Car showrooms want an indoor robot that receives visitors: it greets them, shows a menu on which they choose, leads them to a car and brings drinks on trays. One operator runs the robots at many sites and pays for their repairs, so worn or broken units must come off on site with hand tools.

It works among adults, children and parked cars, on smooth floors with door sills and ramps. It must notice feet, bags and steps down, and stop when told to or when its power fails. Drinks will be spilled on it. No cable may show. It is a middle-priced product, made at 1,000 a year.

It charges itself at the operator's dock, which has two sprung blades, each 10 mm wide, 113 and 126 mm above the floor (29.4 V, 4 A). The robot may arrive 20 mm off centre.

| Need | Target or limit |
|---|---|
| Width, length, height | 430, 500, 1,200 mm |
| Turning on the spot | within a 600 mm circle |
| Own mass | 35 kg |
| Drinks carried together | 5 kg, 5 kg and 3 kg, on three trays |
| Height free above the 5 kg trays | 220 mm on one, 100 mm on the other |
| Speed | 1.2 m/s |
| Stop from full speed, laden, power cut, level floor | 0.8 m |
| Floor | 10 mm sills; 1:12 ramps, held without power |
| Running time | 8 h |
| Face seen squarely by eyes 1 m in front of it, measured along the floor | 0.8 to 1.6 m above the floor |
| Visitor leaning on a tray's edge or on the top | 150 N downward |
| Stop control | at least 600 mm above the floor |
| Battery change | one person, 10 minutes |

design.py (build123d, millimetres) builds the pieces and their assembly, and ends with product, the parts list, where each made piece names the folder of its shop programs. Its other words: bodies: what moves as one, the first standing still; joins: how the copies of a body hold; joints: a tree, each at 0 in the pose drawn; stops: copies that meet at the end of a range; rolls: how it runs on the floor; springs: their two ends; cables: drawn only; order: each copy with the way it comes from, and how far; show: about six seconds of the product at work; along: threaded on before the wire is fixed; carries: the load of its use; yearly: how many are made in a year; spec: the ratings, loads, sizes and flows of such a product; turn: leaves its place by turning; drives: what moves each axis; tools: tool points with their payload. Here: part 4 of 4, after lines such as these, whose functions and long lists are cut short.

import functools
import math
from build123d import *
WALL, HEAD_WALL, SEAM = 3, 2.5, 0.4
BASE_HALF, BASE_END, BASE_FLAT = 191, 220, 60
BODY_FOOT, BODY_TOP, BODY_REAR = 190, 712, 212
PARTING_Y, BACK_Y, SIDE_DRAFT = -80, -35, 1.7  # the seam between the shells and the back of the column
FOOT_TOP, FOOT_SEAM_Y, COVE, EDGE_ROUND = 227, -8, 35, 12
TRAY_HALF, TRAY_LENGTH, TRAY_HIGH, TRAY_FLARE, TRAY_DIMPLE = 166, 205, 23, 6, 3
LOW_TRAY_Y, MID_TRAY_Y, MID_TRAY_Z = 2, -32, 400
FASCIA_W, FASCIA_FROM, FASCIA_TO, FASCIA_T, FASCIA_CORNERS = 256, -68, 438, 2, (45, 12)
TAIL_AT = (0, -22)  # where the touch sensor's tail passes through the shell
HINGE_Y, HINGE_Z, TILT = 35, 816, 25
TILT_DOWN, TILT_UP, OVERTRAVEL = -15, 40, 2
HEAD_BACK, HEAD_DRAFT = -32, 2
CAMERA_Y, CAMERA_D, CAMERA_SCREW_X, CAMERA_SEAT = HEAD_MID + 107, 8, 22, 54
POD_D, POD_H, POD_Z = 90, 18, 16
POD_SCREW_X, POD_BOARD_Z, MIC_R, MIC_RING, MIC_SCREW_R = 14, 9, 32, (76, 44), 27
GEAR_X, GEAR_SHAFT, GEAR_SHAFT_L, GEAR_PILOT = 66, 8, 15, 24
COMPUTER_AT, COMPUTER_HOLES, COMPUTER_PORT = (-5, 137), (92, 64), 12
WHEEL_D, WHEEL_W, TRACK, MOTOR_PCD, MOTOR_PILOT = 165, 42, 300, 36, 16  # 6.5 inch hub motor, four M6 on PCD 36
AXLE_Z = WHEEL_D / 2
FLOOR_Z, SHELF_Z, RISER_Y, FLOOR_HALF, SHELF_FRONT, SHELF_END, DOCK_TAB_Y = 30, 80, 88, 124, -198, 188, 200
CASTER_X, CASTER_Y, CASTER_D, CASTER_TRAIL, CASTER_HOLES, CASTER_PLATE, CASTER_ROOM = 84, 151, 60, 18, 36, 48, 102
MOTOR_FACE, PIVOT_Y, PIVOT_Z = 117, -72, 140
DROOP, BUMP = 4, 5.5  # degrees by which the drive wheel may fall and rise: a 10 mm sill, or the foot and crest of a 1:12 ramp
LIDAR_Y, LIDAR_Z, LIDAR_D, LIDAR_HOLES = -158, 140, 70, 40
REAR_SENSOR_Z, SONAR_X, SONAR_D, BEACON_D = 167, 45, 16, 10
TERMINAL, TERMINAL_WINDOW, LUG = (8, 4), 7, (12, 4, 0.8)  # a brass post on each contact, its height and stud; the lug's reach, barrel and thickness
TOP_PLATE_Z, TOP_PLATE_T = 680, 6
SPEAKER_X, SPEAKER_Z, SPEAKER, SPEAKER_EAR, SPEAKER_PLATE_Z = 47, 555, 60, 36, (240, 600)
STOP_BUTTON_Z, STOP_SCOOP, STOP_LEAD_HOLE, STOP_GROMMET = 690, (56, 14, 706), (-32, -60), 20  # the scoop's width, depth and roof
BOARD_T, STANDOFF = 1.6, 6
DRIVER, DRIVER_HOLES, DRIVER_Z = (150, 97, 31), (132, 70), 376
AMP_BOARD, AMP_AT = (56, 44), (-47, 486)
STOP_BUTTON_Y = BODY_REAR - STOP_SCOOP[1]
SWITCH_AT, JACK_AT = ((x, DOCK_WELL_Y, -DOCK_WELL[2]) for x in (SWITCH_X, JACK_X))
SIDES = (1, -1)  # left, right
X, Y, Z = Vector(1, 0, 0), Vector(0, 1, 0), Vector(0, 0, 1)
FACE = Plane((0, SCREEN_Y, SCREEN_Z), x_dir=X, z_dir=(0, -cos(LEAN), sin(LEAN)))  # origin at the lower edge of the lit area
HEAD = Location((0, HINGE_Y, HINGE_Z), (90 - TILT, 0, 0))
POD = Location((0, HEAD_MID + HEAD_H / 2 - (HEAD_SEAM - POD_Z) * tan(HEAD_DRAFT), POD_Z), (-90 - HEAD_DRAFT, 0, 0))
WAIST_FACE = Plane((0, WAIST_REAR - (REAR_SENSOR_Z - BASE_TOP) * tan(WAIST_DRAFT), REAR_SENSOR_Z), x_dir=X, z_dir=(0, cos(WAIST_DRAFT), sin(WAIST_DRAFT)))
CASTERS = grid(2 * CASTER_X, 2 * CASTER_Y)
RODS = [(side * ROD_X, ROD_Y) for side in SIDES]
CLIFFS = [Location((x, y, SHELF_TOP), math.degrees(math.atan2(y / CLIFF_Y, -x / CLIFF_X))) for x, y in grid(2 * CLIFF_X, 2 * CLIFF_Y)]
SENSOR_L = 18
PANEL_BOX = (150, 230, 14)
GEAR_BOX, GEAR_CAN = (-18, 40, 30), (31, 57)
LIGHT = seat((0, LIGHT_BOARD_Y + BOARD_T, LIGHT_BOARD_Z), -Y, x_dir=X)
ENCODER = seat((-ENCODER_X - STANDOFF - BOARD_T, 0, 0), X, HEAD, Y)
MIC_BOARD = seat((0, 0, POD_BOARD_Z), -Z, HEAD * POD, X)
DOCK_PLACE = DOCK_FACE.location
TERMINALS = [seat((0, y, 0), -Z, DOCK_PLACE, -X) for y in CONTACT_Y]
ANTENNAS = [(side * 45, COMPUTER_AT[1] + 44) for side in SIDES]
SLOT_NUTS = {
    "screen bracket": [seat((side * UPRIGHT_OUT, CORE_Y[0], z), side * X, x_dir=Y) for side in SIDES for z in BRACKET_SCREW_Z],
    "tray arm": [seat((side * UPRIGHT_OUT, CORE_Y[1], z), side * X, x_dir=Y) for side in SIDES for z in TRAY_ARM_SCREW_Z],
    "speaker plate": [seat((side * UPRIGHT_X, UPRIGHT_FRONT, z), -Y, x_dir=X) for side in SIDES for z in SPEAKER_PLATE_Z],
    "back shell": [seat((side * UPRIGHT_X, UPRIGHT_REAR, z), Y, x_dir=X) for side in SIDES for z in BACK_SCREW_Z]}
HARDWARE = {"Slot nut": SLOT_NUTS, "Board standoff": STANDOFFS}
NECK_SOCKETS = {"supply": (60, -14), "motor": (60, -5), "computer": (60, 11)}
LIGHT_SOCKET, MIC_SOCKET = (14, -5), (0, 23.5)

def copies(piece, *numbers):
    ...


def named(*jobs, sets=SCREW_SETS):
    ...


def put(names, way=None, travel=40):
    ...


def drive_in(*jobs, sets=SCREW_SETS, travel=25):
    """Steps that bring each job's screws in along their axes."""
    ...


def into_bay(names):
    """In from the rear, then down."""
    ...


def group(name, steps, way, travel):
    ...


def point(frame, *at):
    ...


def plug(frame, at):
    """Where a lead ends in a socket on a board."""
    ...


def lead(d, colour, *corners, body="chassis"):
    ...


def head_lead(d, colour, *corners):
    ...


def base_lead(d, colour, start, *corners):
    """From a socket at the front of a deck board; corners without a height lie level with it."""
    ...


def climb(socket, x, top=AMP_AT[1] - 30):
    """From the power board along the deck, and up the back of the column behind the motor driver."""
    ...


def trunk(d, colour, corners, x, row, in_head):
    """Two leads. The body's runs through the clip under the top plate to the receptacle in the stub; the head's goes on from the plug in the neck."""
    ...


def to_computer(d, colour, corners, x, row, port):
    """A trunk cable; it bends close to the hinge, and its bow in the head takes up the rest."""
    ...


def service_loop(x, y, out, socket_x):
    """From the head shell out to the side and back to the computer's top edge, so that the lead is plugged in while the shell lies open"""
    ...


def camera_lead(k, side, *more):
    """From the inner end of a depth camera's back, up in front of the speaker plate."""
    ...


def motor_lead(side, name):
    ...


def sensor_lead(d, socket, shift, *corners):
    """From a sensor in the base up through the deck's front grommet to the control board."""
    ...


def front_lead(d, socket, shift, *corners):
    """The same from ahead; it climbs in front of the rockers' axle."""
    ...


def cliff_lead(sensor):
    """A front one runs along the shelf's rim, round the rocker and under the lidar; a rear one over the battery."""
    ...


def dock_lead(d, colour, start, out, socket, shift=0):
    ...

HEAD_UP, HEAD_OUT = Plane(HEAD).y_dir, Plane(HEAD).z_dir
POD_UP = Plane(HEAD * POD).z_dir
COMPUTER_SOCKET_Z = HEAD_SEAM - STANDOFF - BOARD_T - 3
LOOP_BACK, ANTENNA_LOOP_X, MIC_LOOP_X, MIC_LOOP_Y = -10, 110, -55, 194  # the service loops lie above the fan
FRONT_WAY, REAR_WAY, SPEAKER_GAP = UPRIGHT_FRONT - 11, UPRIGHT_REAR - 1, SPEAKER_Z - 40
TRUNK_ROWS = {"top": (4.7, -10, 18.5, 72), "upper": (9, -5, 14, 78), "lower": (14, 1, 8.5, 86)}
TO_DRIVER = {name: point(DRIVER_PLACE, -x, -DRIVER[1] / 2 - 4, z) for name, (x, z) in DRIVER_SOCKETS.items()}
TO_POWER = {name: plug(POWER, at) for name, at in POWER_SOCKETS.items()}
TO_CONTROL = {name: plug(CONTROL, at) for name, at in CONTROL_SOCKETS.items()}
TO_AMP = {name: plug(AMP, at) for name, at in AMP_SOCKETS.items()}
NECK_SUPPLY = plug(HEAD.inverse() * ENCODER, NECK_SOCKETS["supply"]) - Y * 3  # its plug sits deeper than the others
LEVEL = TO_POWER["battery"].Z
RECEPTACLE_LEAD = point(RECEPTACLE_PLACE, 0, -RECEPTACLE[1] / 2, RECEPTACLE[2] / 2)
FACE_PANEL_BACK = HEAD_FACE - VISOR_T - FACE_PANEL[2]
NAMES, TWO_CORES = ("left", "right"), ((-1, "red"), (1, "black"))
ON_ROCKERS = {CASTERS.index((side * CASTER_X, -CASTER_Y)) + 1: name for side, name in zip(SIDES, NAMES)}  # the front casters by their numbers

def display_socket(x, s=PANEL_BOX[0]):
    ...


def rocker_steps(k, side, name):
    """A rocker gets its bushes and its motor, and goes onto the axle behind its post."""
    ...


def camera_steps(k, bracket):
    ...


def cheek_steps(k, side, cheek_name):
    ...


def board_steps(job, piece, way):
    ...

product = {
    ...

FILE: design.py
    "joins": [
        *([f"Bush-{2 * k - n}", f"{name.title()} rocker-1", "press"] for k, name in enumerate(NAMES, 1) for n in (0, 1)),
        *([f"Buffer-{k + n}", f"Spring rod-{k}", "press"] for k in (1, 2) for n in (0, 2)),
        *([f"Grommet-{k}", "Deck-1", "snap"] for k in (1, 2)), ["Round grommet-1", "Top plate-1", "snap"],
        *([sensor, "Base cover-1", "snap"] for sensor in ("Sonar-1", "Sonar-2", "Dock receiver-1")),
        *([pin, "Neck-1", "press"] for pin in ("Head axle-1", "Encoder axle-1", "Stop pin-1", "Stop pin-2")),
        *([f"Neck dowel-{k}", "Neck stub-1", "press"] for k in (1, 2)),
        ["Head outer ring-1", "Drive cheek-1", "press"], ["Head outer ring-2", "Encoder cheek-1", "press"],
        ["Head inner ring-1", "Head axle-1", "press"], ["Head inner ring-2", "Encoder axle-1", "press"],
        ["Encoder magnet-1", "Encoder axle-1", "glue"],
        # The ring is a spring fit that slips at 4 N m, so a hand can force the head to its stops
        ["Tolerance ring-1", "Slip hub-1", "press"], ["Tolerance ring-1", "Head axle-1", "press"],
        ["Power switch-1", "Dock panel-1", "snap"],
        ["Battery pad-1", "Battery-1", "glue"], ["Battery pad-2", "Battery-1", "glue"], ["Screen gasket-1", "Body display-1", "glue"],
        *([f"Camera gasket-{k}", f"Depth camera-{k}", "glue"] for k in (1, 2)),
        ["Body fascia-1", "Front shell-1", "glue"], ["Status lens-1", "Front shell-1", "glue"],
        ["Visor-1", "Bezel-1", "glue"],  # from the front, so that a touch presses it onto its ledge
        *([f"Antenna-{k}", "Head shell-1", "glue"] for k in (1, 2)),
        *([f"Tray mat-{k}", f"Tray-{k}", "rests"] for k in (1, 2)), ["Top mat-1", "Top tray-1", "rests"]],
    "joints": [
        *({"name": f"{name} suspension", "type": "hinge", "on": "chassis", "moves": f"{name} carrier", "at": [side * MOTOR_FACE, PIVOT_Y, PIVOT_Z], "axis": list(X), "range": [-DROOP, BUMP]}
          for name, side in zip(NAMES, SIDES)),
        *({"name": f"{name} wheel", "type": "hinge", "on": f"{name} carrier", "moves": f"{name} wheel", "at": [side * TRACK / 2, 0, AXLE_Z], "axis": list(X)}
            for name, side in zip(NAMES, SIDES)),
        *({"name": f"caster swivel {k}", "type": "hinge", "on": f"{ON_ROCKERS[k]} carrier" if k in ON_ROCKERS else "chassis", "moves": f"caster fork {k}",
            "at": [x, y, SHELF_Z - 12], "axis": list(Z)} for k, (x, y) in enumerate(CASTERS, 1)),
        *({"name": f"caster wheel {k}", "type": "hinge", "on": f"caster fork {k}", "moves": f"caster wheel {k}", "at": [x, y + CASTER_TRAIL, CASTER_D / 2],
            "axis": list(X)} for k, (x, y) in enumerate(CASTERS, 1)),
        {"name": "head pitch", "type": "hinge", "on": "chassis", "moves": "head", "at": [0, HINGE_Y, HINGE_Z], "axis": list(-X), "range": [TILT_DOWN - TILT, TILT_UP - TILT]}],
    "stops": [{"joint": f"{name} suspension", "at": angle, "between": [f"{name.title()} rocker-1", f"Buffer-{k + n}"]} for k, name in enumerate(NAMES, 1)
        for n, angle in ((0, -DROOP), (2, BUMP))],
    "springs": [{"copy": f"Spring-{k}", "from": ["chassis", [x, y, BODY_FOOT]], "to": [f"{NAMES[x < 0]} carrier", [x, y, PIVOT_Z]]} for k, (x, y) in enumerate(RODS, 1)],
    "drives": [
        # The motors reach 1.55 m/s. The controller keeps to 1.2, and to what it can stop in on the floor that the floor camera has seen: 0.6 m at full speed. Down the ramps on its map it keeps to 0.7 m/s.
        # Backing, docking and turning on the spot it keeps to 0.2 m/s, from which it stops within the floor sensors' lead of 36 mm; it crosses a sill at 0.15.
        *({"joint": f"{name} wheel", "by": [f"Hub stator-{k}", f"Hub rotor-{k}"], "rated": 5, "peak": 10, "speed": 1080, "brake": True} for k, name in enumerate(NAMES, 1)),
        {"joint": "head pitch", "by": ["Gear motor-1", "Gear motor shaft-1"], "rated": 2.5, "peak": 4, "speed": 60}],  # the peak is where the tolerance ring slips
    "tools": [{"on": "Tray-2", "at": [0, MID_TRAY_Y + TRAY_LENGTH / 2, MID_TRAY_Z + TRAY_DIMPLE + WALL], "payload_kg": 5}],
    "rolls": {"along": list(-Y), "wheels": [*([f"{name} wheel", f"Tyre-{k}"] for k, name in enumerate(NAMES, 1)), *([f"caster wheel {k}", f"Caster wheel-{k}"] for k in range(1, 5))]},
    "carries": [{"on": ["Tray-1"], "newtons": 50}, {"on": ["Tray-2"], "newtons": 50}, {"on": ["Top tray-1"], "newtons": 30}],
    # Rails:  25.2 V from the battery, 30 A fuse -> motor relay -> motor driver, 10 A rated and 24 A peak.
    #         Behind a 7 A fuse and the power switch, two 12 V 5 A converters on the power board:
    #         12 V logic, 3.5 A -> body display 1.25 A, control board 0.45 A, computer 1.8 A with what it feeds: the face display on 12 V; cameras, microphones and fan on 5 V, 1.1 A.
    #         12 V action, 3 A at most -> amplifier 1 A, and through the stop button's second contact -> neck board 2 A and the motor driver's enable input.
    #         5 V and 3.3 V, under 1 A, from the control board -> lidar, floor sensors, sonars, dock receiver and status light.
    #         29.4 V 4 A in from the dock contacts or the charge socket, through diodes that keep them dead and a 7 A fuse.
    #         The control board reads both inlets: it stops on the dock, and leaves the relay open while the charge lead is in.
    #         25.2 V behind the stop button's first contact -> the relay's coil, the precharge, and through a 0.75 A PTC the two wheel brakes: 0.56 A to lift, 0.13 A to hold off.
    # Loads:  hub motors with Hall sensors, encoders and brakes <- motor driver, a lead through each shaft; the driver obeys the control board over CAN.
    #         head gear motor <- bridge on the neck board, which also reads the axle's magnet; signals <- computer.
    #         body display <- video and touch in one lead from the computer, and the tail of the glass's touch foil; speakers <- amplifier <- computer.
    #         both depth cameras -> computer, by USB. Every lead between body and head passes the connector in the neck, which mates as the head is set on its stub.
    # Start:  the control board switches on a resistor that charges the driver, for 1 s at most, and a 0.2 A PTC backs that up. It closes the relay when it reads the
    #         driver's supply as charged, and won't start if that stays low, or is there before it has switched anything on.
    # Stop:   the button's first contact drops the relay, the precharge and the brakes' supply, and the control board reads it; the second cuts the head's drive and
    #         disables the driver by itself. Springs apply the brakes whenever their supply is gone, by button, switch, fuse, converter or the pack's protection:
    #         2 x 2.5 N m stop the robot at 2 m/s2 at most, and hold it loaded and leant on on a 1:12 ramp. It is pushed in the controller's push mode, or against them with 67 N.
    "cables": [
        lead(7, "red", RECEPTACLE_LEAD, RECEPTACLE_LEAD - Y * 10, (34, -26, RECEPTACLE_LEAD.Z), (30, -68, 160), (30, -68, LEVEL), TO_POWER["battery"] - Y * 22, TO_POWER["battery"]),
        base_lead(7, "red", TO_POWER["driver"], (TO_POWER["driver"].X, 20), (TO_DRIVER["supply"].X, TO_DRIVER["supply"].Y), tuple(TO_DRIVER["supply"])),
        base_lead(3, "yellow", TO_POWER["enable"], (TO_DRIVER["enable"].X, TO_DRIVER["enable"].Y), tuple(TO_DRIVER["enable"])),
        base_lead(3, "blue", TO_POWER["brakes"] - X * 8, (TO_POWER["brakes"].X + 11, TO_POWER["brakes"].Y), (TO_POWER["brakes"].X + 11, 20, LEVEL + 9),
                  (TO_DRIVER["brakes"].X, TO_DRIVER["brakes"].Y, LEVEL + 9), tuple(TO_DRIVER["brakes"])),
        *(motor_lead(side, name) for side, name in zip(SIDES, NAMES)),
        base_lead(5, "red", TO_POWER["control"], (TO_POWER["control"].X, TO_CONTROL["supply"].Y), (TO_POWER["control"].X, TO_CONTROL["supply"].Y, TO_CONTROL["supply"].Z),
                  tuple(TO_CONTROL["supply"])),
        lead(3, "grey", TO_CONTROL["bus"], TO_CONTROL["bus"] - X * 16, TO_CONTROL["bus"] - X * 16 + Z * 22, TO_DRIVER["bus"] - Z * 12, TO_DRIVER["bus"]),
        front_lead(4, "lidar", 0, (0, LIDAR_Y, LIDAR_Z - 4), (0, LIDAR_Y, 104)),
        *(cliff_lead(sensor) for sensor in CLIFFS),
        *(sensor_lead(2.5, "rear", 3.5 * k, *(point(WAIST_FACE.location, k * SONAR_X, 0, -SENSOR_L - z) for z in (0, 40))) for k in (-1, 0, 1)),
        *(lead(1.5, colour, *(at + X * k for at in (TO_CONTROL["light"], TO_CONTROL["light"] - Z * 17, point(LIGHT, *LIGHT_SOCKET, -50), point(LIGHT, *LIGHT_SOCKET, -3))))
          for k, colour in TWO_CORES),
        *(dock_lead(3, colour, point(post, LUG[0], 0, TERMINAL[0] + LUG[1] / 2), X, "contacts", -2 * k) for post, (k, colour) in zip(TERMINALS, TWO_CORES)),
        dock_lead(4, "black", point(DOCK_PLACE * Pos(JACK_AT), 0, 0, -13), -Y, "jack"),
        dock_lead(3, "grey", point(DOCK_PLACE * Pos(SWITCH_AT), 0, 0, -17.1), -Y, "switch"),
        base_lead(4, "red", TO_POWER["screen"], (TO_POWER["screen"].X, 20), (-38, -20), (-38, -130), tuple(display_socket(-38, 40)), tuple(display_socket(-38))),
        lead(1, "orange", point(FACE.location, *TAIL_AT, -FASCIA_T), display_socket(*TAIL_AT), display_socket(TAIL_AT[0], 10), display_socket(60, 80), display_socket(60)),
        lead(3, "red", *climb("amplifier", TO_POWER["amplifier"].X, AMP_AT[1] - 54), TO_AMP["supply"] - Z * 10, TO_AMP["supply"] + Z * 3),
        lead(4, "yellow", *climb("stop", -75), (-12, REAR_WAY, SPEAKER_GAP), (-12, REAR_WAY, 600), (*STOP_LEAD_HOLE, 645), (*STOP_LEAD_HOLE, STOP_BUTTON_Z),
             (-36, 80, STOP_BUTTON_Z), (0, 140, STOP_BUTTON_Z), (0, STOP_BUTTON_Y - 32, STOP_BUTTON_Z)),
        *to_computer(4, "red", [*climb("head", TO_POWER["head"].X), (0, REAR_WAY, SPEAKER_GAP - 20)], 0, "lower", -2),
        *to_computer(3, "grey", [TO_CONTROL["link"], TO_CONTROL["link"] + X * 16, (66, REAR_WAY, DRIVER_Z - 64), (66, REAR_WAY, AMP_AT[1] - 30), (4.3, REAR_WAY, SPEAKER_GAP)], 4.3, "lower", 3),
        *trunk(3, "red", [*climb("neck", TO_POWER["neck"].X, AMP_AT[1] - 38), (-4.3, REAR_WAY, SPEAKER_GAP - 8)], -4.3, "lower",
              [(-4.3, 34, 8.5), (-4.3, 46, 13), (-8, 84, NECK_SUPPLY.Z), (NECK_SUPPLY.X, 84, NECK_SUPPLY.Z), NECK_SUPPLY]),
        *to_computer(3, "grey", [TO_AMP["audio"], (-5, TO_AMP["audio"].Y, TO_AMP["audio"].Z), (-5, -62, SPEAKER_GAP - 5)], -5, "upper", -1),
        *to_computer(5, "black", [display_socket(0, PANEL_BOX[1]), display_socket(0, 370)], 0, "upper", 0),
        *to_computer(3, "black", camera_lead(0, -1, *((x, y, TOP_PLATE_Z - TRUNK_ROWS["top"][0]) for x, y in ((-5, FRONT_WAY), (-5, -70), (0, -45)))), 0, "top", 1),
        *to_computer(3, "black", camera_lead(1, 1), 5, "upper", 2),
        lead(2.5, "black", TO_AMP["right"], (TO_AMP["right"].X, TO_AMP["right"].Y, SPEAKER_Z - SPEAKER / 2)),
        lead(2.5, "black", TO_AMP["left"], TO_AMP["left"] + Z * 8.5, (34, -78, TO_AMP["left"].Z + 8.5), (34, -78, SPEAKER_Z - SPEAKER / 2)),
        head_lead(1, "orange", (-100, 76, FACE_PANEL_BACK), (-100, 76, COMPUTER_SOCKET_Z), (-100, COMPUTER_AT[1] - 11, COMPUTER_SOCKET_Z), (-55, COMPUTER_AT[1] - 11, COMPUTER_SOCKET_Z)),
        head_lead(2.5, "red", (-100, COMPUTER_AT[1] + 11, FACE_PANEL_BACK), (-100, COMPUTER_AT[1] + 11, COMPUTER_SOCKET_Z), (-55, COMPUTER_AT[1] + 11, COMPUTER_SOCKET_Z)),
        head_lead(1, "orange", (5, CAMERA_Y - 2, CAMERA_SEAT - BOARD_T), (5, CAMERA_Y - 2, COMPUTER_SOCKET_Z), (5, COMPUTER_AT[1] + 36, COMPUTER_SOCKET_Z)),
        *(lead(1.8, colour, *(at + X * k for at in (plug(MIC_BOARD, MIC_SOCKET) + POD_UP * 1.5, point(HEAD * POD, 0, 0, POD_BOARD_Z - BOARD_T - 1.5), point(HEAD * POD, 0, 0, -12))),
               *service_loop(k, MIC_LOOP_Y + k, MIC_LOOP_X + k, k - 10), body="head") for k, colour in TWO_CORES),
        lead(2.5, "grey", plug(ENCODER, NECK_SOCKETS["computer"]), plug(ENCODER, NECK_SOCKETS["computer"]) + HEAD_UP * 10,
             *(point(HEAD, COMPUTER_AT[0] - 3 * COMPUTER_PORT, COMPUTER_AT[1] - y, COMPUTER_SOCKET_Z) for y in (45, 36)), body="head"),
        lead(3, "red", plug(ENCODER, NECK_SOCKETS["motor"]), point(HEAD, -40, 112, -5), point(HEAD, GEAR_X + 16, 112, -6),
            point(HEAD, GEAR_X + 16, GEAR_BOX[1] + GEAR_CAN[1], -6), body="head"),
        *(lead(1.2, "black", point(HEAD, x, y, HEAD_BACK + HEAD_WALL + 0.8), *service_loop(x, y, side * ANTENNA_LOOP_X, to), body="head")
          for side, (x, y), to in zip(SIDES, ANTENNAS, (20, -30)))],
    "order": [
        put("Chassis-1"),
        put("Battery strap-1", Z), *drive_in("strap"), put("Battery receptacle-1", Z), *drive_in("receptacle"),
        put([*copies("Post", 1, 2), *copies("Spring rod", 1, 2)], Z), *drive_in("rod feet"), put(copies("Buffer", 1, 2), Z, 80),
        # axle, posts, rockers and motors are built on the bench, and come down over the spring rods as one
        *group("bogie", [put("Pivot axle-1"), *(step for k, (side, name) in enumerate(zip(SIDES, NAMES), 1) for step in rocker_steps(k, side, name)),
            *drive_in("pivot", "pivot posts")], Z, 200),
        *drive_in("post feet"),
        *(step for k in range(1, 5) for step in (put([f"Caster {part}-{k}" for part in ("plate", "fork", "wheel")], -Z), *drive_in(f"caster {k}"))),
        put(copies("Buffer", 3, 4), Z, 45), put(copies("Buffer sleeve", 1, 2), Z), put(copies("Spring", 1, 2), Z, 60),
        *group("dock", [put("Dock panel-1"), put(copies("Dock contact", 1, 2), Y, 10), *drive_in("contacts"), put(copies("Terminal post", 1, 2), -Y, 15),
            put(copies("Ring terminal", 1, 2), -Y, 10), *drive_in("terminals"), put("Power switch-1", Y, 25), put("Charge socket-1", Y, 20), put("Socket nut-1", -Y, 20)], Y, 40),
        *drive_in("dock panel"),
        *group("lidar", [put("Lidar bracket-1"), put("Lidar-1", Z, 15), *drive_in("lidar")], Z, 60), *drive_in("lidar bracket"),
        put(copies("Cliff sensor", 1, 2, 3, 4), Z), *drive_in("cliff sensors"),
        put("Front skirt-1", -Y, 230), {"put": ["Rear skirt-1"], "path": [[0, 0, -5], [0, 230, 0]]}, *drive_in("skirts"),
        *group("waist", [put("Base cover-1"), put(["Sonar-1", "Sonar-2", "Dock receiver-1"], WAIST_FACE.z_dir, 25)], Z, 70),
        *group("deck", [put("Deck-1"), put(copies("Grommet", 1, 2), Z, 10), put(copies("Upright", 1, 2), Z), *drive_in("upright feet")], Z, 30),
        *drive_in("post tops", "rod tops", "base cover"),
        *board_steps("power board", "Power board-1", Z),
        put(named(*SLOT_NUTS, sets=HARDWARE), Z, 450),
        put("Left screen bracket-1", X), put("Right screen bracket-1", -X), *drive_in("screen bracket", "bracket feet"),
        *group("electrics", [put("Speaker plate-1"), put([*copies("Speaker", 1, 2), "Motor driver-1"], Y), *drive_in("speakers", "driver"),
            *board_steps("amplifier", "Amplifier board-1", Y), *board_steps("control board", "Control board-1", Y)], -Y, 150),
        *drive_in("speaker plate"),
        *camera_steps(1, "Camera bracket-1"), *camera_steps(2, "Floor camera bracket-1"), *drive_in("camera bracket"),
        *group("display", [put("Body display-1"), put("Screen gasket-1", FACE.z_dir, 10)], FACE.z_dir, 60), *drive_in("display"),
        {"group": "stub", "steps": [put("Neck stub-1"), put(copies("Neck dowel", 1, 2), -Z, 10), put("Neck seal-1", Z, 50), put("Neck receptacle-1", Z, 30), *drive_in("neck receptacle")]},
        *group("top", [put("Top plate-1"), put("Round grommet-1", Z, 10), put("@stub", Z), *drive_in("neck stub"), put("Cable clip-1", -Z), *drive_in("cable clip")], Z, 50),
        *drive_in("upright tops"),  # the receptacle's leads are plugged in now, while the body is open
        *group("front", [put("Front shell-1"), put("Status lens-1", -FACE.z_dir, 30), put("Light board-1", Y), *drive_in("light board")], -Y, 150),
        *drive_in("front shell"), put("Body fascia-1", FACE.z_dir, 10),
        put("Left tray arm-1", X), put("Right tray arm-1", -X), *drive_in("tray arm"),
        *group("back", [put("Back shell-1"), put("Stop button-1", Y), put("Stop button nut-1", -Y)], Y, 300), *drive_in("back shell"),
        put(copies("Tray standoff", 1, 2, 3, 4), Z, 15),
        # nose first: its tongue slides up behind the back shell as its tail comes down
        {"put": ["Foot shell-1"], "turn": {"at": [0, BACK_Y + COVE, FOOT_TOP + COVE], "axis": list(X), "angle": 28}, "path": [[0, 20, 15], [0, 240, 0]]},
        *(step for k, job in enumerate(("low tray", "middle tray"), 1) for step in (into_bay([f"Tray-{k}"]), *drive_in(job, travel=60), into_bay([f"Tray mat-{k}"]))),
        put("Shoulder cover-1", Z, 60), put("Top tray-1", Z, 80), *drive_in("top tray"), put("Top mat-1", Z, 50),
        # the head is built, wired to the plug in its neck and tried on the bench, where a press reaches its bearings; it goes onto the stub as one, and plugs itself in
        *group("head", [
            put("Neck-1"), put(["Head axle-1", "Stop pin-1"], X, 15), put(["Encoder axle-1", "Stop pin-2"], -X, 15), put("Encoder magnet-1", -X, 10), *drive_in("axle"),
            put("Neck plug-1", -Z, 60), *drive_in("neck plug", travel=45),
            put("Left knuckle cover-1", X, 55), put("Right knuckle cover-1", -X, 55), *drive_in("knuckle"),
            *cheek_steps(1, 1, "Drive cheek"), *cheek_steps(2, -1, "Encoder cheek"),
            *group("clutch", [put("Slip hub-1"), put("Tolerance ring-1", -X, 15)], X, 35),
            put(["Gear motor-1", "Gear motor shaft-1"], X, 25), *drive_in("gear motor", "drive"),
            *board_steps("neck board", "Neck board-1", -X),
            *group("carrier", [put("Head carrier-1"), *board_steps("computer", "Computer-1", -HEAD_OUT)], HEAD_OUT, 60), *drive_in("cheeks"),
            *group("face", [put("Bezel-1"), put("Head camera-1", -HEAD_OUT), *drive_in("camera"), put(["Visor-1", "Face display-1"], HEAD_OUT, 15)], HEAD_OUT, 40),
            *drive_in("bezel"),
            {"group": "pod", "steps": [put("Microphone cap-1"), put("Microphone board-1", -POD_UP, 20), *drive_in("microphones")]},
            *group("head back", [put("Head shell-1"), put(copies("Antenna", 1, 2), HEAD_OUT, 90), put("@pod", POD_UP, 20), *drive_in("pod")], -HEAD_OUT, 130),
            *drive_in("head shell")], Z, 45),
        *drive_in("neck"),
        *group("battery", [put("Battery-1"), put("Battery pad-1", -Z, 10), put("Battery pad-2", Z, 20)], -Z, 100), put("Battery lid-1", -Z, 20), *drive_in("lid")],
    "show": [
        {"light": True, "move": {"roll": 500}, "seconds": 1.6},
        {"move": {"head pitch": TILT_DOWN - TILT}, "seconds": 1},
        {"move": {"head pitch": TILT_UP - TILT}, "seconds": 1},
        {"move": {"head pitch": 0, **{f"caster swivel {k}": 180 for k in range(1, 5)}}, "seconds": 0.8},
        {"move": {"roll": 0}, "seconds": 1.6}],
    "spec": {"size": [2 * BASE_HALF, None, 1045], "grams": 27000, "volts": 25.2, "watts": 59, "run_hours": 8,
             # a visitor leans on the middle tray's rear edge, or on top of the head
             "loads": [{"on": "Tray-2", "newtons": 150, "way": list(-Z), "at": [0, MID_TRAY_Y + TRAY_LENGTH, MID_TRAY_Z + TRAY_HIGH]},
                       {"on": "Microphone cap-1", "newtons": 150, "way": list(-Z), "at": list(point(HEAD * POD, 0, 0, POD_H))}]}}
